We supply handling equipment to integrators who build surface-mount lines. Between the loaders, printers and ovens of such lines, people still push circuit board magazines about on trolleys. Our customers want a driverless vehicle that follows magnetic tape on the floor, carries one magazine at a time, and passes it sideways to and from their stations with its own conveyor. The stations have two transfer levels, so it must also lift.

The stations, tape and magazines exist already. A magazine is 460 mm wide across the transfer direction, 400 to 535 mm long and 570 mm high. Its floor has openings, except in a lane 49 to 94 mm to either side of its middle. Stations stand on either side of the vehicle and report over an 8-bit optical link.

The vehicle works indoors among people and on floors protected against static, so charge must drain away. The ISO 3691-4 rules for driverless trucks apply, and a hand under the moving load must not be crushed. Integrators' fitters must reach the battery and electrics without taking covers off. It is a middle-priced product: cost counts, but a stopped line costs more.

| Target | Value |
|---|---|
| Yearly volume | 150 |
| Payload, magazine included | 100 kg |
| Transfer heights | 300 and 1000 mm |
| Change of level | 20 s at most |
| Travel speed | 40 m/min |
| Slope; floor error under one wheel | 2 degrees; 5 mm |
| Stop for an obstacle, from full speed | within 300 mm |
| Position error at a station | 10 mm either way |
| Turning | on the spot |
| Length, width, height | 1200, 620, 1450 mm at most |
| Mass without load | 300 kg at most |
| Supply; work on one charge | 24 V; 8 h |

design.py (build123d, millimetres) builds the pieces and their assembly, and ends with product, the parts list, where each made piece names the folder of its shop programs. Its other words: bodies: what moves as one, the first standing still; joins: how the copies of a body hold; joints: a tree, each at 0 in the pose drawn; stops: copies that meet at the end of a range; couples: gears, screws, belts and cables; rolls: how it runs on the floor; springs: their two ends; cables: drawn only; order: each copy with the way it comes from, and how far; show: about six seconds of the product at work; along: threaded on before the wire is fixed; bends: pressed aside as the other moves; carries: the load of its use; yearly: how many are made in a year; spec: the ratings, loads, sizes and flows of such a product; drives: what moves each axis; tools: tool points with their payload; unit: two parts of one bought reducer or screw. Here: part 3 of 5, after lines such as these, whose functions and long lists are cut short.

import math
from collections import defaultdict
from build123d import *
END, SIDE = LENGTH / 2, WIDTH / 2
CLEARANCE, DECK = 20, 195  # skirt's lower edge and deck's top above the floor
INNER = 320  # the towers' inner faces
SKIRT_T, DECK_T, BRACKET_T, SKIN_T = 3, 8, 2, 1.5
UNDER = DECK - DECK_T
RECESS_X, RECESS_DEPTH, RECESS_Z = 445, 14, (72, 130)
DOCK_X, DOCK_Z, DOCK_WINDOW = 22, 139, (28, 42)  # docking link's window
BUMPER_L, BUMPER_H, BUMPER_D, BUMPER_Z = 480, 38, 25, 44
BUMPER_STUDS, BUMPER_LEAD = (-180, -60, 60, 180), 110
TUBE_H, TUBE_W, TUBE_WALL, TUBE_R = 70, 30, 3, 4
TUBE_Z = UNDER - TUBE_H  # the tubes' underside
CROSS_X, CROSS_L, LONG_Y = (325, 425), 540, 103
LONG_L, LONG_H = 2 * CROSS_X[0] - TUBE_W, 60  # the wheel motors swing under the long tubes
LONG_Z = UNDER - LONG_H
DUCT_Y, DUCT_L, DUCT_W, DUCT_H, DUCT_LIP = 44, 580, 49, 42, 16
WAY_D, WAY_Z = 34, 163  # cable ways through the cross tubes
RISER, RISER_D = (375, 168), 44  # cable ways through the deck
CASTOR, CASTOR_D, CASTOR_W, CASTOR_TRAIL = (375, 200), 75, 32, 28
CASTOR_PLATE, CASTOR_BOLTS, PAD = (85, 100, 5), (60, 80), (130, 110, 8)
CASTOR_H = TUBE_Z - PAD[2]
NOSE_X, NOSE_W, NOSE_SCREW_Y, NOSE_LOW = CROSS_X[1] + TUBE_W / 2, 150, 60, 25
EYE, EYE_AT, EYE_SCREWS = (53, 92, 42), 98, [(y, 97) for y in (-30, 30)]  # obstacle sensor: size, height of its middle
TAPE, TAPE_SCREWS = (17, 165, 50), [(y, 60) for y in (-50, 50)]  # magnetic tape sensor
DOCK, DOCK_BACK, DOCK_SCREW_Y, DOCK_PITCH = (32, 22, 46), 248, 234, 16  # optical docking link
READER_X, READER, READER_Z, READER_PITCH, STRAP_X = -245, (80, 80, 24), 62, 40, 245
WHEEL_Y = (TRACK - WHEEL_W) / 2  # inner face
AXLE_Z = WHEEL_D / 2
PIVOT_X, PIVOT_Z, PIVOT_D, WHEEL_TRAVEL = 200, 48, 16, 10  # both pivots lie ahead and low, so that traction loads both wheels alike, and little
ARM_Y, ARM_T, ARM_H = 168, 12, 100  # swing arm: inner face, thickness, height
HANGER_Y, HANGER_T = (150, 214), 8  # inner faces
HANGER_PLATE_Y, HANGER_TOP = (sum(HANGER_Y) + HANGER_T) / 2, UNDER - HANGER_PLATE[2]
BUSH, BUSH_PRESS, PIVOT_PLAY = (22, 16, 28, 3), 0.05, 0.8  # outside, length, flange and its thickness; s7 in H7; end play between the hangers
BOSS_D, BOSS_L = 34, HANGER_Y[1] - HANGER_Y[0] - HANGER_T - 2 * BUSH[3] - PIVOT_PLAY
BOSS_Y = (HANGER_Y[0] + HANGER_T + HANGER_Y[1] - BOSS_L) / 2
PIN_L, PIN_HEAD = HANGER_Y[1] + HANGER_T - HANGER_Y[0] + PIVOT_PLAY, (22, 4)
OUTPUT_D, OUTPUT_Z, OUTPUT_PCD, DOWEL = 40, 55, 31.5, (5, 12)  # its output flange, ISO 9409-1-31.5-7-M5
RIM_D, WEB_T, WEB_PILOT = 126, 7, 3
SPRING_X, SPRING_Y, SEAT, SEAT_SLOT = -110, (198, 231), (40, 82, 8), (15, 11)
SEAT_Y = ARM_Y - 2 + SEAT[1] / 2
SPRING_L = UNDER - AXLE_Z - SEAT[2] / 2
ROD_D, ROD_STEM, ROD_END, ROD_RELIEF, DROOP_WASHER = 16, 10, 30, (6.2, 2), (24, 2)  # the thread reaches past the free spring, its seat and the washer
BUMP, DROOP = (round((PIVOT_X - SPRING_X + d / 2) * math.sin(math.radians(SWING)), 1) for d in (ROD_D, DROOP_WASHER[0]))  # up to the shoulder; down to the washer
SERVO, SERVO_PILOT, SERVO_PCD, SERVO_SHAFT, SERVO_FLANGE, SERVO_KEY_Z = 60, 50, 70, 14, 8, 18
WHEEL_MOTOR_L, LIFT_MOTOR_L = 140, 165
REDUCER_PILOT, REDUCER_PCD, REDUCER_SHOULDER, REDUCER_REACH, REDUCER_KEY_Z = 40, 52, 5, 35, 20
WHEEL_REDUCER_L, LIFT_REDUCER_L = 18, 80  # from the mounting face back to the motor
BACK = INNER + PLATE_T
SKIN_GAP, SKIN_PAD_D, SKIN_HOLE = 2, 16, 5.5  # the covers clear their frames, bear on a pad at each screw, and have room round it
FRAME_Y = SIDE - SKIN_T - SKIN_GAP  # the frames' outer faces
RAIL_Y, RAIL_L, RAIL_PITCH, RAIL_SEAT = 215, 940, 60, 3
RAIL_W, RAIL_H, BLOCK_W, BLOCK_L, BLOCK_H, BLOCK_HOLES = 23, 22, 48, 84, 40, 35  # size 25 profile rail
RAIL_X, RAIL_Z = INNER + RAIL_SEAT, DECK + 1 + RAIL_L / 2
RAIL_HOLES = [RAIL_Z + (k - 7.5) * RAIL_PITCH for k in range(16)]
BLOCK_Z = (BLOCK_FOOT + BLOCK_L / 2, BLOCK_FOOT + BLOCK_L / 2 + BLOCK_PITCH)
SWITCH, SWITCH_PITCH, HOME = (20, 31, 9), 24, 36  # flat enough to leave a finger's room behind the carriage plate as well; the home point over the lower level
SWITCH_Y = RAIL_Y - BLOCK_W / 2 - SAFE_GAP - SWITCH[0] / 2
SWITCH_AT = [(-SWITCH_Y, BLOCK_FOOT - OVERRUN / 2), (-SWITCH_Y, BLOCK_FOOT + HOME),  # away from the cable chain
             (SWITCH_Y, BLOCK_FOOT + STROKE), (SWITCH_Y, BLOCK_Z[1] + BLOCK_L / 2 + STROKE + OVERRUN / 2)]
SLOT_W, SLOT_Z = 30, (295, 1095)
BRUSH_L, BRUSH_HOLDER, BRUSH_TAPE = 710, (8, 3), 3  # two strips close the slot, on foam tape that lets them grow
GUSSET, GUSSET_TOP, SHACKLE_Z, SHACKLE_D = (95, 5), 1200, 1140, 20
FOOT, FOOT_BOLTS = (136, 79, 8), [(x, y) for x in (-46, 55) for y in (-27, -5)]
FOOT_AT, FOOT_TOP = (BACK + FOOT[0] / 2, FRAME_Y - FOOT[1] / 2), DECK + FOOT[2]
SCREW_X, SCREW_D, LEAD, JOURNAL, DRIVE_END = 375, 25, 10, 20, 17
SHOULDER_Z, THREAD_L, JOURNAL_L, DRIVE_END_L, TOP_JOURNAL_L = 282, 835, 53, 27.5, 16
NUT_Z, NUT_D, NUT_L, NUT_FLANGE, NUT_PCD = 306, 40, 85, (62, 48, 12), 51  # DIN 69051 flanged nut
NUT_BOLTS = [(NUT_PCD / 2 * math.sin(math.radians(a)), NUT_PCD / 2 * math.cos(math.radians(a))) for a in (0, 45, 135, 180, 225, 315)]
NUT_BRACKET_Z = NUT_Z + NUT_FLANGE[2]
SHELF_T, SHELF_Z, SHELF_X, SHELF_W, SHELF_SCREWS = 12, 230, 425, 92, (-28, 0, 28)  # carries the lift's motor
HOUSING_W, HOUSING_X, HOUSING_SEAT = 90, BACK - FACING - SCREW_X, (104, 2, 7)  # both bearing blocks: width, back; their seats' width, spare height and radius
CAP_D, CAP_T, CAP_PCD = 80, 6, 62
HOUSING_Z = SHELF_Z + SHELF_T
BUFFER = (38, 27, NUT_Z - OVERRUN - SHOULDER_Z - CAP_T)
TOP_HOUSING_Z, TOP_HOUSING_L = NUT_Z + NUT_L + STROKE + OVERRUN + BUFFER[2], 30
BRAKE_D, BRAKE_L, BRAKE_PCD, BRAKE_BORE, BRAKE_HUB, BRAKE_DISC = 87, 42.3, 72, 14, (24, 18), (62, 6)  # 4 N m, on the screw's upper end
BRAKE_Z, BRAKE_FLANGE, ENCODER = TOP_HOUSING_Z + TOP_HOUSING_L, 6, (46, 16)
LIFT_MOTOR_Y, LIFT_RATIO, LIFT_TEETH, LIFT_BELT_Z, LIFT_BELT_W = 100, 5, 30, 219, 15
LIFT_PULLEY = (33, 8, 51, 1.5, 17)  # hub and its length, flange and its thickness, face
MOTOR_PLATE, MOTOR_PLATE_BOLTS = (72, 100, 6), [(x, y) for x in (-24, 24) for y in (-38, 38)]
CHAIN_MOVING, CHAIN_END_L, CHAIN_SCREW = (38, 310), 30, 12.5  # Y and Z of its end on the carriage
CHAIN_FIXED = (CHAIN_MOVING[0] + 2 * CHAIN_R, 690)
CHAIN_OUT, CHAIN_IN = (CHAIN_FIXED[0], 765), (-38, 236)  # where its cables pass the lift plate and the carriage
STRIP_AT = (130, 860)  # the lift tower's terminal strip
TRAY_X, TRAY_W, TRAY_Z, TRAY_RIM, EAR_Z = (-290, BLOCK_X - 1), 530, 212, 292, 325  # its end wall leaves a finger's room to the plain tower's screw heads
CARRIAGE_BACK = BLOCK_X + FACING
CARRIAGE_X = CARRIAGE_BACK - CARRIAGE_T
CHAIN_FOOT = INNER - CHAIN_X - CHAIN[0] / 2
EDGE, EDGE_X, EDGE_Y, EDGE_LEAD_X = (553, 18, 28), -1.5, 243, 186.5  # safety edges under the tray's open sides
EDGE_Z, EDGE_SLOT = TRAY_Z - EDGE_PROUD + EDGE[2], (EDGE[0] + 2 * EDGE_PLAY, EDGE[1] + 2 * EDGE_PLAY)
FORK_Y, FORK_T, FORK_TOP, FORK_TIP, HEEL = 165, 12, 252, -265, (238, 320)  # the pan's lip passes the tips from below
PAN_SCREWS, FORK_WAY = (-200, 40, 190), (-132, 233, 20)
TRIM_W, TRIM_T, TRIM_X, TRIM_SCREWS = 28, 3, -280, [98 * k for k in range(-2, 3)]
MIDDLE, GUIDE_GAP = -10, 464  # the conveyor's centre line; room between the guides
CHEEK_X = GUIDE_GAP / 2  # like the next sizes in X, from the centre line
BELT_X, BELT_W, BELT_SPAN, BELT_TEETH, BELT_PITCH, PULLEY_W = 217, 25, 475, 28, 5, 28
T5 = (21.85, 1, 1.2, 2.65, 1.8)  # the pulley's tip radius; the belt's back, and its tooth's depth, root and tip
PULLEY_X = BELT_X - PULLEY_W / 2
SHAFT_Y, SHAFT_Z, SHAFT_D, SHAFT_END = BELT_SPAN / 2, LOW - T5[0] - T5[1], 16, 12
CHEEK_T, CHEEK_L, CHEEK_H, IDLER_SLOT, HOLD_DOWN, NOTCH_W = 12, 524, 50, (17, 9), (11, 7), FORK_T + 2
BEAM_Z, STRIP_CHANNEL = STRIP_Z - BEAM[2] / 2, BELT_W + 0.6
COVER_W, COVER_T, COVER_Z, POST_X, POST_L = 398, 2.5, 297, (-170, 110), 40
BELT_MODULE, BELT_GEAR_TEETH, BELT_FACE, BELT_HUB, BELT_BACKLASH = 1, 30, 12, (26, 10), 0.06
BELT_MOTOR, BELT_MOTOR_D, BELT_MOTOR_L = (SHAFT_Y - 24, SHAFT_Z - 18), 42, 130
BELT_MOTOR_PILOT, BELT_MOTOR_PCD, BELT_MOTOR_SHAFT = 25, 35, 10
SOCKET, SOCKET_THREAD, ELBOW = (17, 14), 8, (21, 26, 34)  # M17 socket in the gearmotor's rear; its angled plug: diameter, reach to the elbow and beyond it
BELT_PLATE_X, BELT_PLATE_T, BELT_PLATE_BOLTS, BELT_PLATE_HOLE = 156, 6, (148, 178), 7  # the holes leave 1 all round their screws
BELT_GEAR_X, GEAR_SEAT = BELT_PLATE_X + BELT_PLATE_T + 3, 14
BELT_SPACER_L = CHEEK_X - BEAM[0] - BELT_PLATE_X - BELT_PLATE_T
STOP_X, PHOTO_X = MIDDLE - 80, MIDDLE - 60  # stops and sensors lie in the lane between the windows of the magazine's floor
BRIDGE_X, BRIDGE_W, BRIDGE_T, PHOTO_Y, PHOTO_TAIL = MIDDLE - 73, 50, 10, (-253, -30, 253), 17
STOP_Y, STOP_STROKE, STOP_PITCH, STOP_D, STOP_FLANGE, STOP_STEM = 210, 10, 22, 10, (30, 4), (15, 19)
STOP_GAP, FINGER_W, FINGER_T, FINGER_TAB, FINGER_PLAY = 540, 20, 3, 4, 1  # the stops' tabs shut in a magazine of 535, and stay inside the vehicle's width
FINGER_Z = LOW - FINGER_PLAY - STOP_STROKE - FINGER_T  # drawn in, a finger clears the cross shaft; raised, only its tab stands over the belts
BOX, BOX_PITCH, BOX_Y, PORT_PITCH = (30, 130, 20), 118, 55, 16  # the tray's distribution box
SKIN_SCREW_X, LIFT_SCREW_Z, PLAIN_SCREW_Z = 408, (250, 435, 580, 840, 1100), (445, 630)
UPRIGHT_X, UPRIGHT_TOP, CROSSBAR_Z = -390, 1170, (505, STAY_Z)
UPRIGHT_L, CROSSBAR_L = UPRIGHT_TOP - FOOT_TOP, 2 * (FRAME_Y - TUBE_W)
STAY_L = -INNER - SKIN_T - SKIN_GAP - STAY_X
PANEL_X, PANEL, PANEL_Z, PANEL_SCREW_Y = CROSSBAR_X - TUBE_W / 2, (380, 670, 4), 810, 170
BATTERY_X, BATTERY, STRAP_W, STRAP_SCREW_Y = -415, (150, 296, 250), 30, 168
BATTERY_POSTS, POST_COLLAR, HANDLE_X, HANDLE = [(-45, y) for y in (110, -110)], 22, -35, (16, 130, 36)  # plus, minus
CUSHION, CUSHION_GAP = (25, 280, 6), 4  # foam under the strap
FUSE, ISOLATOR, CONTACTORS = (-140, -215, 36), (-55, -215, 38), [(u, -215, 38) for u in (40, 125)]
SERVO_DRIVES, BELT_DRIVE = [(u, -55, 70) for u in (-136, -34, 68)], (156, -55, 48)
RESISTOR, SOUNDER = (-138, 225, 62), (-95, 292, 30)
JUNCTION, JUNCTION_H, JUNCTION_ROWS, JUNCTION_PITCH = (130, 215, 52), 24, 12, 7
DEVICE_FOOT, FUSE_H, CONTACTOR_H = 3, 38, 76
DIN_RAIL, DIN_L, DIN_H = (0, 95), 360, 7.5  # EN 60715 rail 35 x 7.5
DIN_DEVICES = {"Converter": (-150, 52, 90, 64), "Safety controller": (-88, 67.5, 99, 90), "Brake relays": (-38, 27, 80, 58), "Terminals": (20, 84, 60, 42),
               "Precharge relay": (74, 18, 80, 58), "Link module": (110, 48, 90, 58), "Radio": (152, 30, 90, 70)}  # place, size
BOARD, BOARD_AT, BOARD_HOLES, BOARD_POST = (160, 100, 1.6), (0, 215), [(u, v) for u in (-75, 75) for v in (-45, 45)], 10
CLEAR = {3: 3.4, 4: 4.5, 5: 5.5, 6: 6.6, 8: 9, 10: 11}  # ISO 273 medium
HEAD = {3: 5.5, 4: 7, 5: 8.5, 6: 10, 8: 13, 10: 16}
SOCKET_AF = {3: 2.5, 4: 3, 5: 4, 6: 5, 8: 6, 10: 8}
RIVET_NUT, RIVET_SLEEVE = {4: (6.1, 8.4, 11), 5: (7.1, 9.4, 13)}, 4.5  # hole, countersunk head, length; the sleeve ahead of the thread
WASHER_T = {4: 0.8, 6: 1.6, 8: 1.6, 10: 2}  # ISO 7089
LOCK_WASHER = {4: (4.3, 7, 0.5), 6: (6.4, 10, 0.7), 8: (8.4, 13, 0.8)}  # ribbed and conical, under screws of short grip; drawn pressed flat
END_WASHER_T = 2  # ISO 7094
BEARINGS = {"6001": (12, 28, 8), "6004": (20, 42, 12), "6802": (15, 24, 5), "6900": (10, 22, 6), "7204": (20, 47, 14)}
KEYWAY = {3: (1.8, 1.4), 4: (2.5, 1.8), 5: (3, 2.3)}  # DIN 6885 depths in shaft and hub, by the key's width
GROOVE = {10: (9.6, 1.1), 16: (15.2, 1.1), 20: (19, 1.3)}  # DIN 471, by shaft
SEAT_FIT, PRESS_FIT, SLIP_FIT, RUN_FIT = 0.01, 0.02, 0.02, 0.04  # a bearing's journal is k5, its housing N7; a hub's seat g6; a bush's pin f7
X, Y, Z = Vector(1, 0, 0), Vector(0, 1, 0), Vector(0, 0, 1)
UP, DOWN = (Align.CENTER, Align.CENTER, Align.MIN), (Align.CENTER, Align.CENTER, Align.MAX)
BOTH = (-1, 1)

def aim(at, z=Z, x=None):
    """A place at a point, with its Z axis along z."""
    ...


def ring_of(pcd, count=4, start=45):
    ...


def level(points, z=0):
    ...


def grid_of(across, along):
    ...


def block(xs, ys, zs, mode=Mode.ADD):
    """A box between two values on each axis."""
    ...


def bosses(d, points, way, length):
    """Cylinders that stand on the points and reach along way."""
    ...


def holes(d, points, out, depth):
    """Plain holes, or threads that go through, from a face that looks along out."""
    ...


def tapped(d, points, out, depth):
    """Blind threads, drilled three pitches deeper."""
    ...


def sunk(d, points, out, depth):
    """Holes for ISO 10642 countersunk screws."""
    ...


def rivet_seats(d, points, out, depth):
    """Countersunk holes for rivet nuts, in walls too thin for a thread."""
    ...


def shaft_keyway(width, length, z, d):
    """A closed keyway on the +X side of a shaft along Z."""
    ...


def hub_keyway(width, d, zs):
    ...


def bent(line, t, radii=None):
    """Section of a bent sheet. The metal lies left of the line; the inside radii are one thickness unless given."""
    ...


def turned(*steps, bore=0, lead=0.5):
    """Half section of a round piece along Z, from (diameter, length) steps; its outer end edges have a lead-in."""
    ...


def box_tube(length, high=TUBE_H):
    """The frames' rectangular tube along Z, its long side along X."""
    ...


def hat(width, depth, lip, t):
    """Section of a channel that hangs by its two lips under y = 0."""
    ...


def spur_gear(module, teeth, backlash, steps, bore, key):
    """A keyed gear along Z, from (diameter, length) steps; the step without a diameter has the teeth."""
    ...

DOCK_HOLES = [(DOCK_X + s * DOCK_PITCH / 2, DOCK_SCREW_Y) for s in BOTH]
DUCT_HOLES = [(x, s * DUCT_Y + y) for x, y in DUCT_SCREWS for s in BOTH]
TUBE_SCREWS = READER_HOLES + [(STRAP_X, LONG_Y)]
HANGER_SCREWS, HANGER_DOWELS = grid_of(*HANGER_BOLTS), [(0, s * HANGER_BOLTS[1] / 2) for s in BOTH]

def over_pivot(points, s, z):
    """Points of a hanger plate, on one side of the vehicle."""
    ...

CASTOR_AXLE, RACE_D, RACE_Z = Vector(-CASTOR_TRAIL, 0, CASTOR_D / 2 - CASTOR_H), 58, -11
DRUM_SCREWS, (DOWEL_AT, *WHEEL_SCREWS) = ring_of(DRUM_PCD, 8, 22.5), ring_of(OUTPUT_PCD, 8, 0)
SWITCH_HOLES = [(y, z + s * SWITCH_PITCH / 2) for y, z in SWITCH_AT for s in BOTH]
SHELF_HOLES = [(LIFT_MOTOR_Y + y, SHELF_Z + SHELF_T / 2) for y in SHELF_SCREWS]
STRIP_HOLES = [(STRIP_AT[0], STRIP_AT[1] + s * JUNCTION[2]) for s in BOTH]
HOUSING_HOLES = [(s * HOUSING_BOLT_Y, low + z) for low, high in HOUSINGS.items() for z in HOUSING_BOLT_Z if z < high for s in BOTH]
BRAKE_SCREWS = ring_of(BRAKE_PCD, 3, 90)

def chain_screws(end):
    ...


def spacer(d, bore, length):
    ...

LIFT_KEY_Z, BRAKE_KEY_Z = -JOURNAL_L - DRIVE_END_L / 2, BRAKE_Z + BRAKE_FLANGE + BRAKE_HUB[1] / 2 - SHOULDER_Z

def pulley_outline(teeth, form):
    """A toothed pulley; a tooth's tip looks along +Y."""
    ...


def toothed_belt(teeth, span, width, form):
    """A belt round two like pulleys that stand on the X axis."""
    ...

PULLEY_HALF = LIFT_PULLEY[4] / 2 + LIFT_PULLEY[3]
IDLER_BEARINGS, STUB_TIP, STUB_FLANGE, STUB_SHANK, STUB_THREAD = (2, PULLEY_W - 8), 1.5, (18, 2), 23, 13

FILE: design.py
def make_idler_stub():
    d, _, width = BEARINGS["6900"]
    journal = IDLER_BEARINGS[1] + width - IDLER_BEARINGS[0]
    neck = CHEEK_X - STUB_FLANGE[1] - PULLEY_X - IDLER_BEARINGS[1] - width
    with BuildPart() as stub:
        revolve(turned((d, STUB_TIP), GROOVE[d], (d, journal - 1.1), (d - 0.4, 1.1), (13.5, neck), STUB_FLANGE, (8, STUB_SHANK)), Axis.Z)
    return stub.part


def make_belt_pulley():
    with BuildPart() as pulley:
        extrude(pulley_outline(BELT_TEETH, T5), amount=PULLEY_W)
        bosses(16, [(0, 0, PULLEY_W)], Z, CHEEK_X - PULLEY_X - PULLEY_W)
        holes(SHAFT_END + SLIP_FIT, [(0, 0, 0)], -Z, 2 * PULLEY_W)
        hub_keyway(4, SHAFT_END, (0, 2 * PULLEY_W))
    return pulley.part


def make_idler():
    _, seat, width = BEARINGS["6900"]
    with BuildPart() as idler:
        extrude(pulley_outline(BELT_TEETH, T5), amount=PULLEY_W)
        holes(seat - 3, [(0, 0, 0)], -Z, PULLEY_W)
        holes(seat - SEAT_FIT, [(0, 0, 0)], -Z, IDLER_BEARINGS[0] + width)
        holes(seat - SEAT_FIT, [(0, 0, PULLEY_W)], Z, PULLEY_W - IDLER_BEARINGS[1])
    return idler.part


def make_conveyor_belt():
    return toothed_belt(BELT_TEETH, BELT_SPAN, BELT_W, T5)


BELT_SET_SCREW_Z = BELT_FACE + BELT_HUB[1] / 2


def belt_gear(bore, key):
    """A set screw, a quarter turn from the key, keeps it in place on the shaft."""
    with BuildPart() as gear:
        add(spur_gear(BELT_MODULE, BELT_GEAR_TEETH, BELT_BACKLASH, [(None, BELT_FACE), BELT_HUB], bore, key))
        holes(4, [(0, BELT_HUB[0] / 2, BELT_SET_SCREW_Z)], Y, BELT_HUB[0] / 2)
    return gear.part


def make_belt_gear():
    return belt_gear(GEAR_SEAT, 5)


def make_belt_pinion():
    return belt_gear(BELT_MOTOR_SHAFT, 3)


TO_SHAFT = Vector(SHAFT_Y - BELT_MOTOR[0], SHAFT_Z - BELT_MOTOR[1])
GEARMOTOR_TURN = math.degrees(math.atan2(TO_SHAFT.Y, TO_SHAFT.X))  # two of its screws straddle the cross shaft
GEARMOTOR_SCREWS = ring_of(BELT_MOTOR_PCD, start=GEARMOTOR_TURN + 45)


def make_gearmotor_plate():
    """The motor's axis is the origin. Its two bores set the gears' centres and close the tooth force; its screws, in wide holes, take only the torque."""
    bolts = [(y - BELT_MOTOR[0], BEAM_Z - BELT_MOTOR[1]) for y in BELT_PLATE_BOLTS]
    left, up, r, right, top = bolts[0][0] - 9, bolts[0][1], 25, TO_SHAFT.X + 18, TO_SHAFT.Y + 16.5
    with BuildPart() as plate:
        with BuildSketch() as outline:
            Polygon((left, top), (left, up - 10), (-r - 8, up - 10), (-r - 8, -r), (r, -r), (right, 5), (right, top), align=None)
            fillet(outline.vertices(), 5)
        extrude(amount=BELT_PLATE_T)
        holes(BELT_MOTOR_PILOT, [(0, 0, 0)], -Z, BELT_PLATE_T)
        holes(BEARINGS["6802"][1], [TO_SHAFT], -Z, BELT_PLATE_T)
        holes(CLEAR[4], level(GEARMOTOR_SCREWS), -Z, BELT_PLATE_T)
        holes(BELT_PLATE_HOLE, level(bolts), -Z, BELT_PLATE_T)
    return plate.part


def make_gearmotor_spacer():
    return spacer(14, CLEAR[5], BELT_SPACER_L)


GEARMOTOR_KEY_Z, SOCKET_MOUTH = BELT_GEAR_X - BELT_PLATE_X + 12, -BELT_MOTOR_L - SOCKET[1]
ELBOW_Z = SOCKET_MOUTH + SOCKET_THREAD - ELBOW[1]


def make_gearmotor():
    with BuildPart() as case:
        Cylinder(BELT_MOTOR_D / 2, 55, align=DOWN)
        Cylinder(BELT_MOTOR_D / 2 - 0.5, BELT_MOTOR_L, align=DOWN)
        chamfer(case.edges().sort_by(Axis.Z)[0], 2)
        bosses(BELT_MOTOR_PILOT - SLIP_FIT, [(0, 0, 0)], Z, 2.5)
        bosses(SOCKET[0], [(0, 0, SOCKET_MOUTH)], Z, SOCKET[1])  # M17 socket: three phases at 20 A, and the Hall sensors
        holes(BELT_MOTOR_SHAFT + 0.1, [(0, 0, 2.5)], Z, 30)
        holes(4, level(GEARMOTOR_SCREWS), Z, 8)
    return case.part


def make_gearmotor_plug():
    """Drawn in the gearmotor's frame; its cable leaves along -X, over the fork arm."""
    d, reach, tail = ELBOW
    face = (0, 0, ELBOW_Z + reach)
    with BuildPart() as plug:
        bosses(d, [face], -Z, 14)  # the coupling nut
        bosses(d - 2, [face], -Z, reach + d / 2)
        bosses(d - 4, [(0, 0, ELBOW_Z)], -X, tail)
        holes(SOCKET[0], [face], Z, SOCKET_THREAD)
    return plug.part


def make_gearmotor_shaft():
    with BuildPart() as shaft:
        bosses(BELT_MOTOR_SHAFT - SLIP_FIT, [(0, 0, -27.4)], Z, 58)
        shaft_keyway(3, 16, GEARMOTOR_KEY_Z, BELT_MOTOR_SHAFT)
    return shaft.part


BRIDGE_HOLES = grid_of(STOP_PITCH, 2 * FORK_Y)


def make_bridge():
    """Lies across both arms, with the load stops and sensors."""
    stop, photo = STOP_X - BRIDGE_X, PHOTO_X - BRIDGE_X
    with BuildPart() as bridge:
        with BuildSketch():
            RectangleRounded(BRIDGE_W, CHEEK_L, 4)
        extrude(amount=BRIDGE_T)
        holes(CLEAR[4], level(BRIDGE_HOLES), -Z, BRIDGE_T)
        holes(CLEAR[3], [(stop + x, y, 0) for x, y in grid_of(STOP_PITCH, 2 * STOP_Y)], -Z, BRIDGE_T)
        holes(CLEAR[STOP_D], [(stop, s * STOP_Y, 0) for s in BOTH], -Z, BRIDGE_T)
        holes(CLEAR[8], [(photo, y, 0) for y in PHOTO_Y], -Z, BRIDGE_T)
        holes(4, [(0, BOX_Y + s * BOX_PITCH / 2, 0) for s in BOTH], -Z, BRIDGE_T)
    return bridge.part


def make_stop_solenoid():
    """Its spring lifts the pin, the coil draws it in."""
    with BuildPart() as case:
        Cylinder(15, 35, align=DOWN)
        holes(STOP_D + 0.1, [(0, 0, 0)], Z, 32)
        holes(3, [(s * STOP_PITCH / 2, 0, 0) for s in BOTH], Z, 7)
    return case.part


def make_stop_pin():
    with BuildPart() as pin:
        bosses(STOP_D, [(0, 0, -32)], Z, 32 + FINGER_Z - FORK_TOP)
        chamfer(pin.edges().sort_by(Axis.Z)[-1], 0.5)
        holes(4, [(0, 0, FINGER_Z - FORK_TOP)], Z, 12)
    return pin.part


FINGER_REACH, FINGER_H = STOP_GAP / 2 - STOP_Y, COVER_Z - FINGER_Z


def finger_outline():
    """The pin's axis is the origin."""
    with BuildSketch() as outline:
        with Locations((0, -FINGER_W / 2)):
            RectangleRounded(FINGER_W, FINGER_W / 2 + FINGER_REACH + FINGER_TAB, 1, align=(Align.CENTER, Align.MIN))
    return outline.sketch


def make_stop_finger():
    """Screwed on the pin, it reaches over the cross shaft to the tray's end, where its tab stops the magazine."""
    with BuildPart() as finger:
        extrude(finger_outline(), amount=FINGER_H)
        block((-FINGER_W, FINGER_W), (-FINGER_W, FINGER_REACH), (FINGER_T, FINGER_H), Mode.SUBTRACT)
        sunk(4, [(0, 0, FINGER_T)], Z, FINGER_T)
    return finger.part


def make_stop_guide():
    """Carries the pin up to its finger, so that the magazine's push doesn't reach the solenoid."""
    with BuildPart() as guide:
        revolve(turned(STOP_FLANGE, STOP_STEM, bore=STOP_D + 0.2), Axis.Z)
        holes(CLEAR[3], [(s * STOP_PITCH / 2, 0, 0) for s in BOTH], -Z, STOP_FLANGE[1])
    return guide.part


def make_photo_sensor():
    """M8 barrel that looks up; its collar stands on z = 0."""
    with BuildPart() as sensor:
        with BuildSketch():
            RegularPolygon(6.5, 6, major_radius=False)
        extrude(amount=4)
        bosses(8, [(0, 0, -PHOTO_TAIL)], Z, 50)
    return sensor.part

# ================================================================ plain tower's frame and the electrics
def make_upright():
    with BuildPart() as tube:
        add(box_tube(UPRIGHT_L))
        for s in BOTH:  # one tube serves either side
            rivet_seats(4, [(-SKIN_SCREW_X - UPRIGHT_X, s * TUBE_W / 2, z - FOOT_TOP - UPRIGHT_L / 2) for z in PLAIN_SCREW_Z], s * Y, TUBE_WALL)
    return tube.part


def make_crossbar():
    with BuildPart() as tube:
        add(box_tube(CROSSBAR_L))
        rivet_seats(5, [(0, -TUBE_W / 2, s * PANEL_SCREW_Y) for s in BOTH], -Y, TUBE_WALL)
    return tube.part


def make_stay():
    """Welded on the upper crossbar; the plain cover's inner wall is screwed to it."""
    with BuildPart() as stay:
        revolve(turned((SKIN_PAD_D, STAY_L)), Axis.Z)
        tapped(4, [(0, 0, STAY_L)], Z, 10)
    return stay.part


def feet_of(u, v, half):
    return [(u, v + s * half) for s in BOTH]


DEVICES = [FUSE, ISOLATOR, *CONTACTORS, *SERVO_DRIVES, BELT_DRIVE, RESISTOR, SOUNDER, JUNCTION]
DIN_SCREWS = [(DIN_RAIL[0] + s * (DIN_L / 2 - 8), DIN_RAIL[1]) for s in BOTH]
BOARD_POSTS = [(BOARD_AT[0] + u, BOARD_AT[1] + v) for u, v in BOARD_HOLES]
PANEL_SCREWS = [(s * PANEL_SCREW_Y, z - PANEL_Z) for s in BOTH for z in CROSSBAR_Z]


def make_panel():
    """The devices stand on z = 0."""
    wide, high, t = PANEL
    with BuildPart() as panel:
        with BuildSketch():
            RectangleRounded(wide, high, 6)
        extrude(amount=-t)
        holes(CLEAR[6], level(PANEL_SCREWS), Z, t)
        holes(4, level([p for device in DEVICES for p in feet_of(*device)] + DIN_SCREWS), Z, t)
        holes(3, level(BOARD_POSTS), Z, t)
    return panel.part


def make_battery_tray():
    """Two walls keep the battery in X; the strap's screws go through its tongues."""
    half = BATTERY[0] / 2 + 2 * SKIN_T + 0.5
    with BuildPart() as tray:
        with BuildSketch(Plane.XZ):
            add(bent([(-half, 16), (-half, 0), (half, 0), (half, 16)], SKIN_T))
        extrude(amount=RISER[1] - RISER_D / 2 - 4, both=True)
        Box(STRAP_W, 2 * STRAP_SCREW_Y + 20, SKIN_T, align=UP)
        holes(CLEAR[6], [(0, s * STRAP_SCREW_Y, 0) for s in BOTH], -Z, SKIN_T)
    return tray.part


def make_battery_strap():
    half, foot, high = BATTERY[1] / 2 + 1.5, STRAP_SCREW_Y + 10, BATTERY[2] + CUSHION_GAP
    with BuildPart() as strap:
        with BuildSketch(Plane.YZ):
            add(bent([(-foot, 0), (-half, 0), (-half, high), (half, high), (half, 0), (foot, 0)], BRACKET_T))
        extrude(amount=STRAP_W / 2, both=True)
        holes(CLEAR[6], [(0, s * STRAP_SCREW_Y, 0) for s in BOTH], -Z, BRACKET_T)
    return strap.part


def make_battery_cushion():
    with BuildPart() as cushion:
        Box(*CUSHION, align=DOWN)
    return cushion.part


def make_terminal_boot():
    with BuildPart() as boot:
        Cylinder(POST_COLLAR / 2 + 2, 24, align=UP)
        fillet(boot.edges().sort_by(Axis.Z)[-1], 4)
        holes(POST_COLLAR - 0.6, [(0, 0, 0)], -Z, 20)
        holes(8, [(0, 0, 0)], -Z, 24)
    return boot.part


def make_battery():
    with BuildPart() as battery:
        Box(*BATTERY, align=UP)
        fillet(battery.edges(), 4)
        thick, long, high = HANDLE
        with BuildSketch(Plane.YZ.offset(HANDLE_X)):
            with Locations((0, BATTERY[2])):
                RectangleRounded(long, 2 * high, 14)
                RectangleRounded(long - 16, 2 * high - 16, 6, mode=Mode.SUBTRACT)
        extrude(amount=thick / 2, both=True)
        bosses(POST_COLLAR, level(BATTERY_POSTS, BATTERY[2]), Z, 8)
        bosses(8, level(BATTERY_POSTS, BATTERY[2]), Z, 18)
    return battery.part


def flange(wide, half):
    """The foot on which a device is screwed to the panel."""
    with BuildPart() as foot:
        with BuildSketch():
            RectangleRounded(wide, 2 * half + 12, 3)
        extrude(amount=DEVICE_FOOT)
        holes(CLEAR[4], level(feet_of(0, 0, half)), -Z, DEVICE_FOOT)
    return foot.part


def make_fuse_holder():
    """Fuse and studs lie under a lid, with an entry for each lead."""
    with BuildPart() as holder:
        add(flange(30, FUSE[2]))
        Box(30, 58, 16, align=UP)
        Box(28, 56, FUSE_H, align=UP)
        holes(8, level(feet_of(0, 0, 18), FUSE_H), Z, 4)
    return holder.part


def make_isolator():
    with BuildPart() as isolator:
        add(flange(62, ISOLATOR[2]))
        Box(62, 62, 42, align=UP)
        bosses(44, [(0, 0, 42)], Z, 8)
        block((-6, 6), (-24, 24), (50, 66))  # the knob
        for s in BOTH:
            bosses(8, [(s * 31, 0, 28)], s * X, 4)
    return isolator.part


def make_contactor():
    """Its studs lie under a hood, with an entry for each lead."""
    with BuildPart() as contactor:
        add(flange(30, CONTACTORS[0][2]))
        Cylinder(28, 58, align=UP)
        Box(46, 24, CONTACTOR_H, align=UP)
        holes(8, [(s * 13, 0, CONTACTOR_H) for s in BOTH], Z, 4)
    return contactor.part


def make_braking_resistor():
    with BuildPart() as resistor:
        add(flange(30, RESISTOR[2]))
        Box(30, 2 * RESISTOR[2] - 14, 20, align=UP)
        with Locations((0, 0, 20)):
            with GridLocations(8, 0, 3, 1):
                Box(3, 2 * RESISTOR[2] - 44, 3, align=DOWN, mode=Mode.SUBTRACT)
    return resistor.part


def driver(wide, half, deep):
    """A finned case with a row of terminals at each end of its front."""
    high = 2 * half - 14
    with BuildPart() as case:
        add(flange(wide, half))
        Box(wide, high, deep, align=UP)
        with Locations((0, 0, deep)):
            with GridLocations(8, 0, wide // 8 - 1, 1):
                Box(4, high - 44, 6, align=DOWN, mode=Mode.SUBTRACT)
            with GridLocations(0, high - 20, 1, 2):
                Box(wide - 12, 12, 8, align=UP)
    return case.part


def make_servo_drive():
    return driver(76, SERVO_DRIVES[0][2], 42)


def make_belt_driver():
    return driver(55, BELT_DRIVE[2], 28)


def make_sounder():
    with BuildPart() as sounder:
        add(flange(16, SOUNDER[2]))
        Cylinder(22, 26, align=UP)
        holes(8, [(0, 0, 26)], Z, 5)
    return sounder.part


def make_terminal_strip():
    """The trunk cables land on one side of it, and the branches on the other; no two ways are linked."""
    with BuildPart() as strip:
        add(flange(30, JUNCTION[2]))
        Box(30, JUNCTION_ROWS * JUNCTION_PITCH + 4, JUNCTION_H, align=UP)
        with Locations((0, 0, JUNCTION_H)):
            with GridLocations(16, JUNCTION_PITCH, 2, JUNCTION_ROWS):
                Cylinder(2, 4, align=DOWN, mode=Mode.SUBTRACT)
    return strip.part


def make_din_rail():
    with BuildPart() as rail:
        with BuildSketch(Plane.YZ.shift_origin((0, 0, DIN_H))):
            add(hat(27, DIN_H, 4, 1))
        extrude(amount=DIN_L / 2, both=True)
        holes(CLEAR[4], [(u - DIN_RAIL[0], 0, 0) for u, _ in DIN_SCREWS], -Z, 1)
    return rail.part


def make_din_device(name):
    """It clips on the rail's lips; a row of terminals runs along each end of its front."""
    _, wide, high, deep = DIN_DEVICES[name]
    with BuildPart() as case:
        block((-wide / 2, wide / 2), (-high / 2, high / 2), (DIN_H - 4, DIN_H + deep))
        block((-wide, wide), (-17.5, 17.5), (0, DIN_H), Mode.SUBTRACT)
        for s in BOTH:
            block((-wide, wide), (s * (high / 2 - 14), s * high), (DIN_H + deep - 12, DIN_H + deep), Mode.SUBTRACT)
        with Locations((0, 0, DIN_H + deep - 12)):
            with GridLocations(7, high - 14, int(wide // 7), 2):
                Cylinder(2, 4, align=DOWN, mode=Mode.SUBTRACT)
    return case.part


def make_controller_board():
    with BuildPart() as board:
        Box(*BOARD, align=UP)
        holes(3.2, level(BOARD_HOLES), -Z, BOARD[2])
    return board.part


# ================================================================ standard parts
def hexagon(flats, z, height, mode=Mode.ADD):
    extrude(Pos(0, 0, z) * Face(Wire.make_polygon(ring_of(flats / math.cos(math.pi / 6), 6, 0))), amount=height, dir=Z, mode=mode)


def make_cap_screw(d, length):  # ISO 4762
    with BuildPart() as screw:
        Cylinder(HEAD[d] / 2, d, align=UP)
        Cylinder(d / 2, length, align=DOWN)
        hexagon(SOCKET_AF[d], 0.45 * d, d, Mode.SUBTRACT)
    return screw.part


def make_button_screw(d, length):  # ISO 7380
    rim, high = {3: 2.85, 4: 3.8, 5: 4.75, 6: 5.25}[d], 0.55 * d
    with BuildPart() as screw:
        with BuildSketch(Plane.XZ):
            with BuildLine():
                Polyline((0.4 * d, high), (0, high), (0, -length), (d / 2, -length), (d / 2, 0), (rim, 0), (rim, 0.15 * high))
                RadiusArc((rim, 0.15 * high), (0.4 * d, high), -1.1 * d)
            make_face()
        revolve(axis=Axis.Z)
        hexagon(SOCKET_AF[max(d - 1, 3)] - 0.5 * (d == 3), 0.35 * high, high, Mode.SUBTRACT)
    return screw.part


def make_sunk_screw(d, length):  # ISO 10642
    with BuildPart() as screw:
        Cone(d / 2, 1.12 * d, 0.62 * d, align=DOWN)
        Cylinder(d / 2, length, align=DOWN)
        hexagon(0.6 * d, -0.44 * d, d, Mode.SUBTRACT)
    return screw.part


def make_set_screw(d, length):  # ISO 4026
    with BuildPart() as screw:
        Cylinder(d / 2, length, align=DOWN)
        hexagon(d / 2, -0.4 * d, d, Mode.SUBTRACT)
    return screw.part


def make_nut(d, flats, high, collar=0):  # ISO 4032, ISO 4035; ISO 10511 with its collar
    with BuildPart() as nut:
        hexagon(flats, 0, high)
        if collar:
            bosses(0.9 * flats, [(0, 0, high)], Z, collar)
        holes(d, [(0, 0, 0)], -Z, high + collar)
    return nut.part


def make_rivet_nut(d):
    """Flush, with its head's face on z = 0. Setting upsets its sleeve behind the wall; it is drawn straight"""
    hole, head, length = RIVET_NUT[d]
    with BuildPart() as nut:
        Cone(hole / 2, head / 2, (head - hole) / 2, align=DOWN)
        Cylinder(hole / 2, length, align=DOWN)
        holes(d, [(0, 0, 0)], Z, length)
        holes(d + 0.6, [(0, 0, 0)], Z, RIVET_SLEEVE)
    return nut.part


def make_washer(bore, d, t):
    with BuildPart() as washer:
        revolve(turned((d, t), bore=bore, lead=0), Axis.Z)
    return washer.part


def make_standoff(length):  # M3, male and female
    with BuildPart() as post:
        hexagon(5.5, 0, length)
        Cylinder(1.5, 6, align=DOWN)
        holes(3, [(0, 0, length)], Z, 7)
    return post.part


def make_key(width, length):  # DIN 6885 A
    with BuildPart() as key:
        with BuildSketch():
            SlotOverall(length, width)
        extrude(amount=width)
    return key.part


def make_dowel():  # ISO 2338
    with BuildPart() as dowel:
        revolve(turned(DOWEL), Axis.Z)
    return dowel.part


def make_inner_ring(size):
    bore, d, width = BEARINGS[size]
    return make_washer(bore, bore + 0.32 * (d - bore), width)


def make_outer_ring(size):
    """With the balls and seals."""
    bore, d, width = BEARINGS[size]
    with BuildPart() as ring:
        revolve(turned((d, width), bore=bore + 0.32 * (d - bore) + 0.1, lead=0.3), Axis.Z)
    return ring.part


def make_bush():
    """Sintered bronze; the flange stands on z = 0."""
    d, length, flange_d, flange_t = BUSH
    with BuildPart() as bush:
        Cylinder(flange_d / 2, flange_t, align=UP)
        Cylinder((d + BUSH_PRESS) / 2, length - flange_t, align=DOWN)
        holes(PIVOT_D, [(0, 0, flange_t)], Z, length)
    return bush.part


def make_circlip(size, t, width, lug):
    """DIN 471; it thins toward its lugs."""
    r, gap = GROOVE[size][0] / 2, 0.18 * size
    ears = [(s * (gap / 2 + 0.4 * lug), -math.sqrt((r + lug / 2) ** 2 - (gap / 2 + 0.4 * lug) ** 2)) for s in BOTH]
    with BuildPart() as clip:
        with BuildSketch():
            Circle(r + lug)
            with Locations((0, 0.2 * width)):
                Circle(r + 0.8 * width, mode=Mode.INTERSECT)
            with Locations(*ears):
                Circle(0.48 * lug)
                Circle(0.2 * lug, mode=Mode.SUBTRACT)
            Circle(r, mode=Mode.SUBTRACT)
            Rectangle(gap, 2 * r, align=(Align.CENTER, Align.MAX), mode=Mode.SUBTRACT)
        extrude(amount=t)
    return clip.part


def make_e_clip():  # DIN 6799 4
    with BuildPart() as clip:
        with BuildSketch():
            Circle(4.5)
            Circle(2, mode=Mode.SUBTRACT)
            Rectangle(5, 3.3, align=(Align.MIN, Align.CENTER), mode=Mode.SUBTRACT)
        extrude(amount=0.7)
    return clip.part


# ================================================================ where each copy stands, and in which order it goes in
PLACES, BODIES, JOINS, GROUPS = defaultdict(list), defaultdict(list), [], []
HERE, TURNED = Location(), Rot(0, 0, 180)
ENDS = HERE, TURNED


def xyz(vector):
    return [round(v, 3) + 0.0 for v in Vector(vector)]


class Bench:
    """A group that is built by itself. Its copies ride on one body unless told otherwise, and are placed in its frame."""

    def __init__(self, name, body="base", frame=HERE):
        self.name, self.body, self.frame, self.steps = name, body, frame, []

    def point(self, at):
        return xyz((self.frame * Pos(Vector(at))).position)

    def direction(self, way):
        return xyz(Vector(self.point(way)) - self.frame.position)

    def copy(self, piece, place, body):
        PLACES[piece].append(self.frame * place)
        name = f"{piece}-{len(PLACES[piece])}"
        BODIES[body or self.body].append(name)
        return name

    def step(self, copies, way, travel, joins):
        """way: where they come from, a list of moves from their place outward, or how they are laid in place."""
        if isinstance(way, str):
            motion = {"in_place": way}
        elif isinstance(way, list):
            motion = {"path": [self.direction(move) for move in way]}
        else:
            motion = {"from": self.direction(way), "travel": travel}
        self.steps.append({"put": list(copies), **(motion if self.steps else {})})
        JOINS.extend([copy, other, how] for how, others in joins.items() for other in others for copy in copies)
        return copies

    def fit(self, piece, places=(HERE,), way=Z, travel=40, body=None, **joins):
        """Copies of one piece; each further word names a join and the copies that it is made to."""
        return self.step([self.copy(piece, place, body) for place in places], way, travel, joins)

    def unit(self, pieces, place, way=Z, travel=40):
        """The parts of one bought unit, each with its body."""
        return self.step([self.copy(piece, place, body) for piece, body in pieces.items()], way, travel, {})

    def bearing(self, size, place, way, travel, inner, outer):
        return self.unit({f"Bearing {size} inner ring": inner, f"Bearing {size} outer ring": outer}, place, way, travel)

    def screws(self, piece, points, out, washer=None, body=None, deep=0, over=None):
        """Screws or nuts on a face that looks along out; washer: its name and thickness; over: a second one on top; deep: how far down a gap they sit."""
        for name, t in filter(None, (washer, over)):
            self.fit(name, [aim(p, out) for p in points], out, deep + 20, body)
            points = [Vector(p) + out * t for p in points]
        length = piece.split("x")[-1]
        return self.fit(piece, [aim(p, out) for p in points], out, deep + 5 + (int(length) if length.isdigit() else 15), body)

    def rivet_nuts(self, d, points, out, wall):
        self.fit(f"Rivet nut M{d}", [aim(p, out) for p in points], out, 20, crimp=[wall])

    def key(self, width, length, shaft, z, d, body=None):
        """A key in the keyway of the shaft that stands at the place given."""
        place = shaft * aim((d / 2 - KEYWAY[width][0], 0, z), X, Z)
        return self.fit(f"Key {width}x{length}", [place], Plane(place).z_dir, 10, body)

    def mount(self, bench, way, travel):
        GROUPS.append({"group": bench.name, "steps": bench.steps})
        self.step([f"@{bench.name}"], way, travel, {})


def plain_washer(d):
    return f"Washer M{d}", WASHER_T[d]


def lock_washer(d):
    return f"Lock washer M{d}", LOCK_WASHER[d][2]


def meshing(teeth, toward):
    """The turn that brings a gear into mesh with an unturned like one, from which it stands at the angle given."""
    return Rot(0, 0, 2 * toward + 180 + 180 / teeth)


def weld_base(base):
    deck = base.fit("Deck", [Pos(0, 0, DECK)])
    middle = TUBE_Z + TUBE_H / 2
    cross = base.fit("Cross tube", [aim((s * x, 0, middle), Y, Z) for s in (1, -1) for x in CROSS_X], -Z, 80, weld=deck)
    base.fit("Long tube", [aim((0, s * LONG_Y, LONG_Z + LONG_H / 2), X, Z) for s in BOTH], -Z, 80, weld=deck + cross[::2])
    for end, tubes in zip(ENDS, (cross[:2], cross[2:])):
        base.fit("Castor pad", [end * Pos(CASTOR[0], s * CASTOR[1], CASTOR_H) for s in BOTH], -Z, weld=tubes)
    skirt = base.fit("Skirt half", [HERE], Y, 300, weld=deck)
    skirt += base.fit("Skirt half", [TURNED], -Y, 300, weld=deck + skirt)
    for end in ENDS:
        shelf = base.fit("Recess shelf", [end * Pos(0, 0, RECESS_Z[1])], -Z, 130, weld=skirt)
        wall = base.fit("Recess wall", [end], -Z, 130, weld=shelf)
        base.fit("Recess shelf", [end * Pos(0, 0, RECESS_Z[0] - BRACKET_T)], -Z, 130, weld=skirt + wall)


def fit_end(base, end, name):
    """Bumper, sensors and castors of one end, and the docking link of one side."""
    at = Bench(name, frame=end)
    at.steps = base.steps
    at.unit({"Bumper rail": None, "Bumper": None}, Pos(END, 0, BUMPER_Z), X)
    at.screws("Lock nut M6", [(END - SKIRT_T, y, BUMPER_Z) for y in BUMPER_STUDS], -X)

    nose = Bench(f"{name} sensors", frame=end)
    nose.fit("Nose bracket", [Pos(NOSE_X, 0, 0)])
    nose.fit("Obstacle sensor", [Pos(NOSE_X + BRACKET_T, 0, EYE_AT)], X)
    nose.fit("Tape sensor", [Pos(NOSE_X + BRACKET_T, 0, NOSE_LOW)], X)
    nose.screws("Cap screw M4x10", [(NOSE_X, y, z) for y, z in EYE_SCREWS + TAPE_SCREWS], -X, lock_washer(4))
    at.rivet_nuts(5, [(CROSS_X[1], s * NOSE_SCREW_Y, TUBE_Z) for s in BOTH], -Z, f"Cross tube-{2 if end == HERE else 4}")
    at.mount(nose, -Z, 130)
    at.screws("Cap screw M5x12", [(CROSS_X[1], s * NOSE_SCREW_Y, TUBE_Z - BRACKET_T) for s in BOTH], -Z)

    dock = Bench(f"{name} docking link", frame=end)
    dock.fit("Dock bracket", [Pos(DOCK_X, DOCK_BACK, UNDER)])
    dock.fit("Docking link", [Pos(DOCK_X, DOCK_BACK, DOCK_Z)], Y)
    dock.screws("Cap screw M4x10", [(DOCK_X, DOCK_BACK - BRACKET_T, DOCK_Z + s * DOCK_PITCH) for s in BOTH], -Y, lock_washer(4))
    at.mount(dock, -Z, 190)
    at.screws("Cap screw M4x10", level(DOCK_HOLES, UNDER - BRACKET_T), -Z, lock_washer(4))

    for s in BOTH:
        k, top = len(PLACES["Castor plate"]) + 1, Pos(CASTOR[0], s * CASTOR[1], CASTOR_H) * end.inverse()
        parts = [at.copy("Castor plate", top, None), at.copy("Castor fork", top, f"castor fork {k}"),
                 at.copy("Castor wheel", top * aim(CASTOR_AXLE, Y), f"castor wheel {k}")]
        at.step(parts, -Z, 120, {})
        at.screws("Cap screw M8x16", [(CASTOR[0] + x, s * CASTOR[1] + y, CASTOR_H - CASTOR_PLATE[2]) for x, y in grid_of(*CASTOR_BOLTS)], -Z, lock_washer(8))


def fit_drive_unit(base, s, side):
    arm, wheel, rotor, out = f"{side} arm", f"{side} wheel", f"{side} rotor", s * Y
    on_axle = lambda y: aim((0, s * y, AXLE_Z), out)
    on_pivot = lambda y, way=1: aim((PIVOT_X, s * y, PIVOT_Z), way * out)
    ring = lambda points, y: [(on_axle(y) * Pos(u, v)).position for u, v in points]
    unit = Bench(f"{side} drive unit", arm)
    plate = unit.fit("Swing arm", [aim((0, s * (ARM_Y + ARM_T / 2), AXLE_Z), -Y)])
    boss = unit.fit("Pivot boss", [on_pivot(BOSS_Y)], out, 60, weld=plate)
    unit.fit("Spring seat", [Pos(SPRING_X, s * SEAT_Y, AXLE_Z - SEAT[2] / 2) * Rot(0, 0, 90 - 90 * s)], -X, 50, weld=plate)
    for y, way in ((BOSS_Y, -1), (BOSS_Y + BOSS_L, 1)):
        unit.fit("Bush", [on_pivot(y, way)], way * out, 20, press=boss)

    *_, flange = unit.unit({"Wheel reducer": None, "Wheel reducer input": rotor, "Wheel reducer output": wheel}, on_axle(ARM_Y), -out, 70)
    unit.screws("Cap screw M5x20", ring(DRUM_SCREWS, ARM_Y + ARM_T), out)
    fit_motor(unit, "Wheel", on_axle(ARM_Y - WHEEL_REDUCER_L), rotor)
    unit.fit("Dowel 5x12", [on_axle(ARM_Y + OUTPUT_Z - DOWEL[1] / 2) * Pos(*DOWEL_AT)], out, 15, wheel, press=[flange])
    unit.unit({"Wheel centre": wheel, "Wheel tread": wheel}, on_axle(WHEEL_Y), out, 60)
    unit.screws("Cap screw M5x16", ring(WHEEL_SCREWS, ARM_Y + OUTPUT_Z + WEB_T), out, body=wheel)

    bracket = Bench(f"{side} bracket")
    top = bracket.fit("Hanger plate", [Pos(PIVOT_X, s * HANGER_PLATE_Y, HANGER_TOP)])
    bracket.fit("Hanger", [aim((PIVOT_X, s * (y + HANGER_T / 2), PIVOT_Z), -Y) for y in HANGER_Y], -Z, weld=top)
    bracket.fit("Dowel 5x12", [Pos(p) for p in over_pivot(HANGER_DOWELS, s, HANGER_TOP)], Z, 15, press=top)
    unit.mount(bracket, Z, 110)
    unit.fit("Pivot pin", [on_pivot(HANGER_Y[0] - PIN_HEAD[1])], -out, 85, "base")
    unit.fit("Circlip 16", [on_pivot(HANGER_Y[0] + PIN_L)], out, 10, "base")

    # the unit is screwed on while its springs are free; then the nuts draw them up
    rods = [(SPRING_X, s * y) for y in SPRING_Y]
    base.fit("Guide rod", [aim(p, -Z) for p in level(rods, UNDER)], -Z, 30)
    base.screws("Sunk screw M8x20", level(rods, DECK), Z)
    base.fit("Spring", [Pos(p) for p in level(rods, UNDER - SPRING_L)], -Z, 170)
    base.mount(unit, -Z, 190)
    base.screws("Cap screw M8x16", over_pivot(HANGER_SCREWS, s, HANGER_TOP), -Z)
    base.screws("Lock nut M8", level(rods, AXLE_Z - SEAT[2] / 2 - DROOP), -Z, ("Large washer M8", DROOP_WASHER[1]), deep=ROD_END)


def fit_motor(bench, kind, place, rotor):
    """A servo behind its reducer, keyed in the reducer's hub."""
    out, motor = -Plane(place).z_dir, Bench(f"{rotor} motor", bench.body, bench.frame)
    motor.unit({f"{kind} motor": None, f"{kind} motor shaft": rotor}, place)
    motor.key(5, 16, place, SERVO_KEY_Z, SERVO_SHAFT, rotor)
    bench.mount(motor, out, 40)
    bench.screws("Cap screw M5x16", [(place * Pos(x, y, -SERVO_FLANGE)).position for x, y in ring_of(SERVO_PCD)], out)


def build_base():
    base = Bench("base")
    weld_base(base)
    base.fit("Deck bush", [Pos(x, y, DECK) for x, y in grid_of(2 * RISER[0], 2 * RISER[1])], snap=["Deck-1"])
    for end, tube in ((1, "Cross tube-1"), (-1, "Cross tube-3")):
        base.fit("Tube bush", [aim((end * LONG_L / 2, s * DUCT_Y, WAY_Z), -end * X) for s in BOTH], -end * X, snap=[tube])
    base.fit("Duct", [Pos(0, s * DUCT_Y, UNDER) for s in BOTH], -Z, 190)
    base.screws("Cap screw M4x10", level(DUCT_HOLES, UNDER - SKIN_T), -Z, lock_washer(4))
    for k, s in enumerate(BOTH, 1):
        base.rivet_nuts(5, [(x, y, LONG_Z) for x, y in TUBE_SCREWS if y == s * LONG_Y], -Z, f"Long tube-{k}")
    reader = Bench("card reader")
    reader.fit("Reader bracket", [Pos(READER_X, 0, LONG_Z)])
    reader.fit("Card reader", [Pos(READER_X, 0, READER_Z)], -Z)
    reader.screws("Cap screw M4x10", [(READER_X, s * READER_PITCH / 2, READER_Z + BRACKET_T) for s in BOTH], Z, lock_washer(4))
    base.mount(reader, -Z, 120)
    base.fit("Earth strap", [Pos(STRAP_X, LONG_Y, LONG_Z)], -Z, 130)
    base.screws("Cap screw M5x12", level(TUBE_SCREWS, LONG_Z - BRACKET_T), -Z)
    for end, name in zip(ENDS, ("front", "rear")):
        fit_end(base, end, name)
    for s, side in ((1, "left"), (-1, "right")):
        fit_drive_unit(base, s, side)
    return base


def foot_places(end):
    return [end * Pos(FOOT_AT[0], s * FOOT_AT[1], DECK + FOOT[2] / 2) * Rot(90 - 90 * s, 0, 0) for s in BOTH]


def fit_chain_end(bench, x, out, end):
    bench.fit("Chain end", [aim((x, end[0], end[1] + CHAIN_END_L / 2), out)], out)
    bench.screws("Cap screw M4x10", [(x + out.X * CHAIN_FOOT, y, z) for y, z in chain_screws(end)], out, lock_washer(4))


def build_screw():
    on_axis = lambda z: aim((SCREW_X, 0, z), Z, Y)
    level_at = lambda z: Pos(SCREW_X, 0, z)
    ring = lambda points, z: [(SCREW_X + x, y, z) for x, y in points]
    width = BEARINGS["7204"][2]

    support = Bench("fixed bearing")
    support.fit("Bearing housing", [level_at(HOUSING_Z)])
    for k in (2, 1):
        support.bearing("7204", level_at(SHOULDER_Z - k * width), Z, 40, "ball screw", "base")
    cap = support.fit("Bearing cap", [level_at(SHOULDER_Z)])
    support.screws("Sunk screw M5x16", ring(ring_of(CAP_PCD), SHOULDER_Z + CAP_T), Z)
    support.fit("Buffer", [level_at(SHOULDER_Z + CAP_T)], glue=cap)

    top = Bench("floating bearing")
    housing = top.fit("Top housing", [level_at(TOP_HOUSING_Z)])
    top.fit("Buffer", [level_at(TOP_HOUSING_Z - BUFFER[2])], -Z, glue=housing)

    screw = Bench("ball screw", "ball screw")
    spindle = screw.copy("Ball screw", on_axis(SHOULDER_Z), None)
    screw.step([spindle, screw.copy("Ball nut", level_at(NUT_Z), "carriage")], Z, 0, {})
    screw.fit("Nut bracket", [level_at(NUT_BRACKET_Z)], Z, THREAD_L, "carriage")
    screw.screws("Cap screw M6x25", ring(NUT_BOLTS, NUT_Z), -Z, body="carriage")
    screw.mount(support, -Z, 110)
    screw.fit("Screw spacer", [level_at(HOUSING_Z)], -Z, 70)
    screw.fit("Bearing nut", [aim((SCREW_X, 0, HOUSING_Z), -Z)], -Z, 50)
    screw.key(5, 25, on_axis(SHOULDER_Z), LIFT_KEY_Z, DRIVE_END)
    screw.fit("Screw pulley", [on_axis(LIFT_BELT_Z)], -Z)
    screw.screws("Cap screw M6x16", [(SCREW_X, 0, LIFT_BELT_Z - PULLEY_HALF - LIFT_PULLEY[1])], -Z, ("End washer M6", END_WASHER_T), over=lock_washer(6))
    screw.mount(top, Z, 80)
    inner = screw.bearing("6004", level_at(SHOULDER_Z + THREAD_L), Z, 70, None, "base")[0]
    JOINS.append([inner, spindle, "press"])
    screw.fit("Circlip 20", [level_at(SHOULDER_Z + THREAD_L + BEARINGS["6004"][2])], Z, 55)
    screw.key(5, 16, on_axis(SHOULDER_Z), BRAKE_KEY_Z, BRAKE_BORE)
    screw.step([screw.copy("Screw brake", level_at(BRAKE_Z), "base"), screw.copy("Screw brake rotor", on_axis(BRAKE_Z), None)], Z, 45, {})
    screw.screws("Cap screw M4x50", ring(BRAKE_SCREWS, BRAKE_Z + BRAKE_L), Z, body="base")
    return screw


LIFT_REDUCER_AT = aim((SCREW_X, LIFT_MOTOR_Y, HOUSING_Z + MOTOR_PLATE[2]), -Z, Y)


def build_lift_drive():
    drive = Bench("lift drive")
    drive.fit("Motor plate", [Pos(SCREW_X, LIFT_MOTOR_Y, HOUSING_Z)])
    drive.unit({"Lift reducer": None, "Lift reducer input": "lift rotor", "Lift reducer output": "lift pulley"}, LIFT_REDUCER_AT, Z, 50)
    drive.screws("Cap screw M5x12", [(SCREW_X + x, LIFT_MOTOR_Y + y, HOUSING_Z) for x, y in ring_of(REDUCER_PCD)], -Z)
    fit_motor(drive, "Lift", LIFT_REDUCER_AT * Pos(0, 0, -LIFT_REDUCER_L), "lift rotor")
    drive.key(5, 25, LIFT_REDUCER_AT, REDUCER_KEY_Z, SERVO_SHAFT, "lift pulley")
    drive.fit("Motor pulley", [aim((SCREW_X, LIFT_MOTOR_Y, LIFT_BELT_Z), -Z, Y)], -Z, 40, "lift pulley")
    drive.screws("Cap screw M5x16", [(SCREW_X, LIFT_MOTOR_Y, LIFT_BELT_Z - PULLEY_HALF)], -Z, ("End washer M5", END_WASHER_T), "lift pulley")
    return drive

def build_column():
    column = Bench("lift column")
    plate = column.fit("Lift plate", [aim((INNER, 0, 0), X)])
    gussets = []
    for foot, y in zip(foot_places(HERE), (GUSSET[1] - FRAME_Y, FRAME_Y)):
        feet = column.fit("Foot", [foot], X, weld=plate)
        gussets += column.fit("Gusset", [aim((BACK, y, 0), -Y)], X, 150, weld=plate + feet)

    column.fit("Drive shelf", [Pos(SCREW_X, LIFT_MOTOR_Y, SHELF_Z)], X, 110)
    column.screws("Sunk screw M6x20", [(INNER, y, z) for y, z in SHELF_HOLES], -X)
    for s, gusset in zip(BOTH, gussets):
        column.fit("Skin pad", [aim((SKIN_SCREW_X, s * FRAME_Y, z), s * Y) for z in LIFT_SCREW_Z], s * Y, 10, glue=[gusset])
    for place in (Pos(BACK, 0, SLOT_Z[1] - BRUSH_L / 2) * Rot(turn, 0, 0) for turn in (0, 180)):
        tape = column.fit("Brush tape", [place], X, glue=plate)
        column.fit("Brush strip", [place * Pos(BRUSH_TAPE, 0, 0)], X, glue=tape)
    column.fit("Rail", [aim((RAIL_X, s * RAIL_Y, RAIL_Z), -X, Z) for s in BOTH], -X)
    column.screws("Cap screw M6x20", [(RAIL_X - RAIL_H + 9, s * RAIL_Y, z) for s in BOTH for z in RAIL_HOLES], -X)
    for z in BLOCK_Z:
        column.fit("Rail block", [aim((RAIL_X, s * RAIL_Y, z), -X, Z) for s in BOTH], Z, RAIL_L + 10, "carriage")
    column.fit("Lift switch", [aim((INNER, y, z), -X, Y * (y / SWITCH_Y)) for y, z in SWITCH_AT], -X)
    column.screws("Button screw M3x16", [(INNER - SWITCH[2], y, z) for y, z in SWITCH_HOLES], -X)
    column.fit("Plate bush", [aim((INNER, *CHAIN_OUT), -X)], -X, snap=plate)
    fit_chain_end(column, INNER, -X, CHAIN_FIXED)
    column.fit("Terminal strip", [aim((BACK, *STRIP_AT), X, -Y)], X)
    column.screws("Cap screw M4x10", [(BACK + DEVICE_FOOT, y, z) for y, z in STRIP_HOLES], X, lock_washer(4))

    column.mount(build_screw(), X, 160)
    # both blocks' screws face the door: they are tightened last, with the carriage run to that end
    column.screws("Cap screw M8x100", [(SCREW_X + HOUSING_X + HOUSING_W, y, z) for y, z in HOUSING_HOLES], X, plain_washer(8))
    column.mount(build_lift_drive(), Z, 60)
    column.fit("Lift belt", [aim((SCREW_X, LIFT_MOTOR_Y / 2, LIFT_BELT_Z), Z, Y)], "wound")
    column.screws("Cap screw M6x16", [(SCREW_X + x, LIFT_MOTOR_Y + y, HOUSING_Z + MOTOR_PLATE[2]) for x, y in MOTOR_PLATE_BOLTS], Z, plain_washer(6),
                  deep=LIFT_REDUCER_L + LIFT_MOTOR_L)
    return column


def build_carriage():
    carriage = Bench("carriage", "carriage")
    plate = carriage.fit("Carriage plate", [aim((CARRIAGE_X, 0, 0), X)])
    carriage.fit("Fork arm", [aim((0, s * FORK_Y, 0), -Y) for s in BOTH], -X, weld=plate)
    tub, edges = Bench("tray pan", "carriage"), [Pos(EDGE_X, s * EDGE_Y, EDGE_Z) for s in BOTH]
    (pan,) = tub.fit("Tray pan")
    channels = tub.fit("Edge channel", edges, weld=[pan])
    carriage.mount(tub, -Z, 130)
    carriage.rivet_nuts(4, [(TRIM_X, y, EAR_Z) for y in TRIM_SCREWS], Z, pan)
    carriage.screws("Button screw M6x12", [(x, s * FORK_Y, TRAY_Z) for x in PAN_SCREWS for s in BOTH], -Z, lock_washer(6))
    for place, channel in zip(edges, channels):
        carriage.fit("Safety edge", [place], -Z, glue=[channel])
    carriage.fit("Carriage bush", [aim((CARRIAGE_BACK, *CHAIN_IN), X)], X, snap=plate)
    fit_chain_end(carriage, CARRIAGE_BACK, X, CHAIN_MOVING)
    return carriage


BOX_AT = aim((BRIDGE_X, BOX_Y, FORK_TOP), -Z)
STOPS = {"near stop": -1, "far stop": 1}


def build_bridge():
    bridge, top = Bench("bridge", "carriage"), FORK_TOP + BRIDGE_T
    bridge.fit("Bridge", [Pos(BRIDGE_X, 0, FORK_TOP)])
    for name, s in STOPS.items():
        bridge.unit({"Stop solenoid": None, "Stop pin": name}, Pos(STOP_X, s * STOP_Y, FORK_TOP), -Z, 60)
    bridge.fit("Stop guide", [Pos(STOP_X, s * STOP_Y, top) for s in BOTH], Z, 50)
    bridge.screws("Cap screw M3x20", [(STOP_X + x, y, top + STOP_FLANGE[1]) for x, y in grid_of(STOP_PITCH, 2 * STOP_Y)], Z)
    bridge.fit("Photo sensor", [Pos(PHOTO_X, y, top) for y in PHOTO_Y])
    bridge.screws("Thin nut M8", [(PHOTO_X, y, FORK_TOP) for y in PHOTO_Y], -Z)
    bridge.fit("Distribution box", [BOX_AT], -Z)
    bridge.screws("Cap screw M4x10", [(BRIDGE_X, BOX_Y + s * BOX_PITCH / 2, FORK_TOP - DEVICE_FOOT) for s in BOTH], -Z, lock_washer(4))
    return bridge


def across(s, x, y=SHAFT_Y, z=SHAFT_Z):
    """A place on one side of the conveyor, looking outward."""
    return aim((MIDDLE + s * x, y, z), s * X)
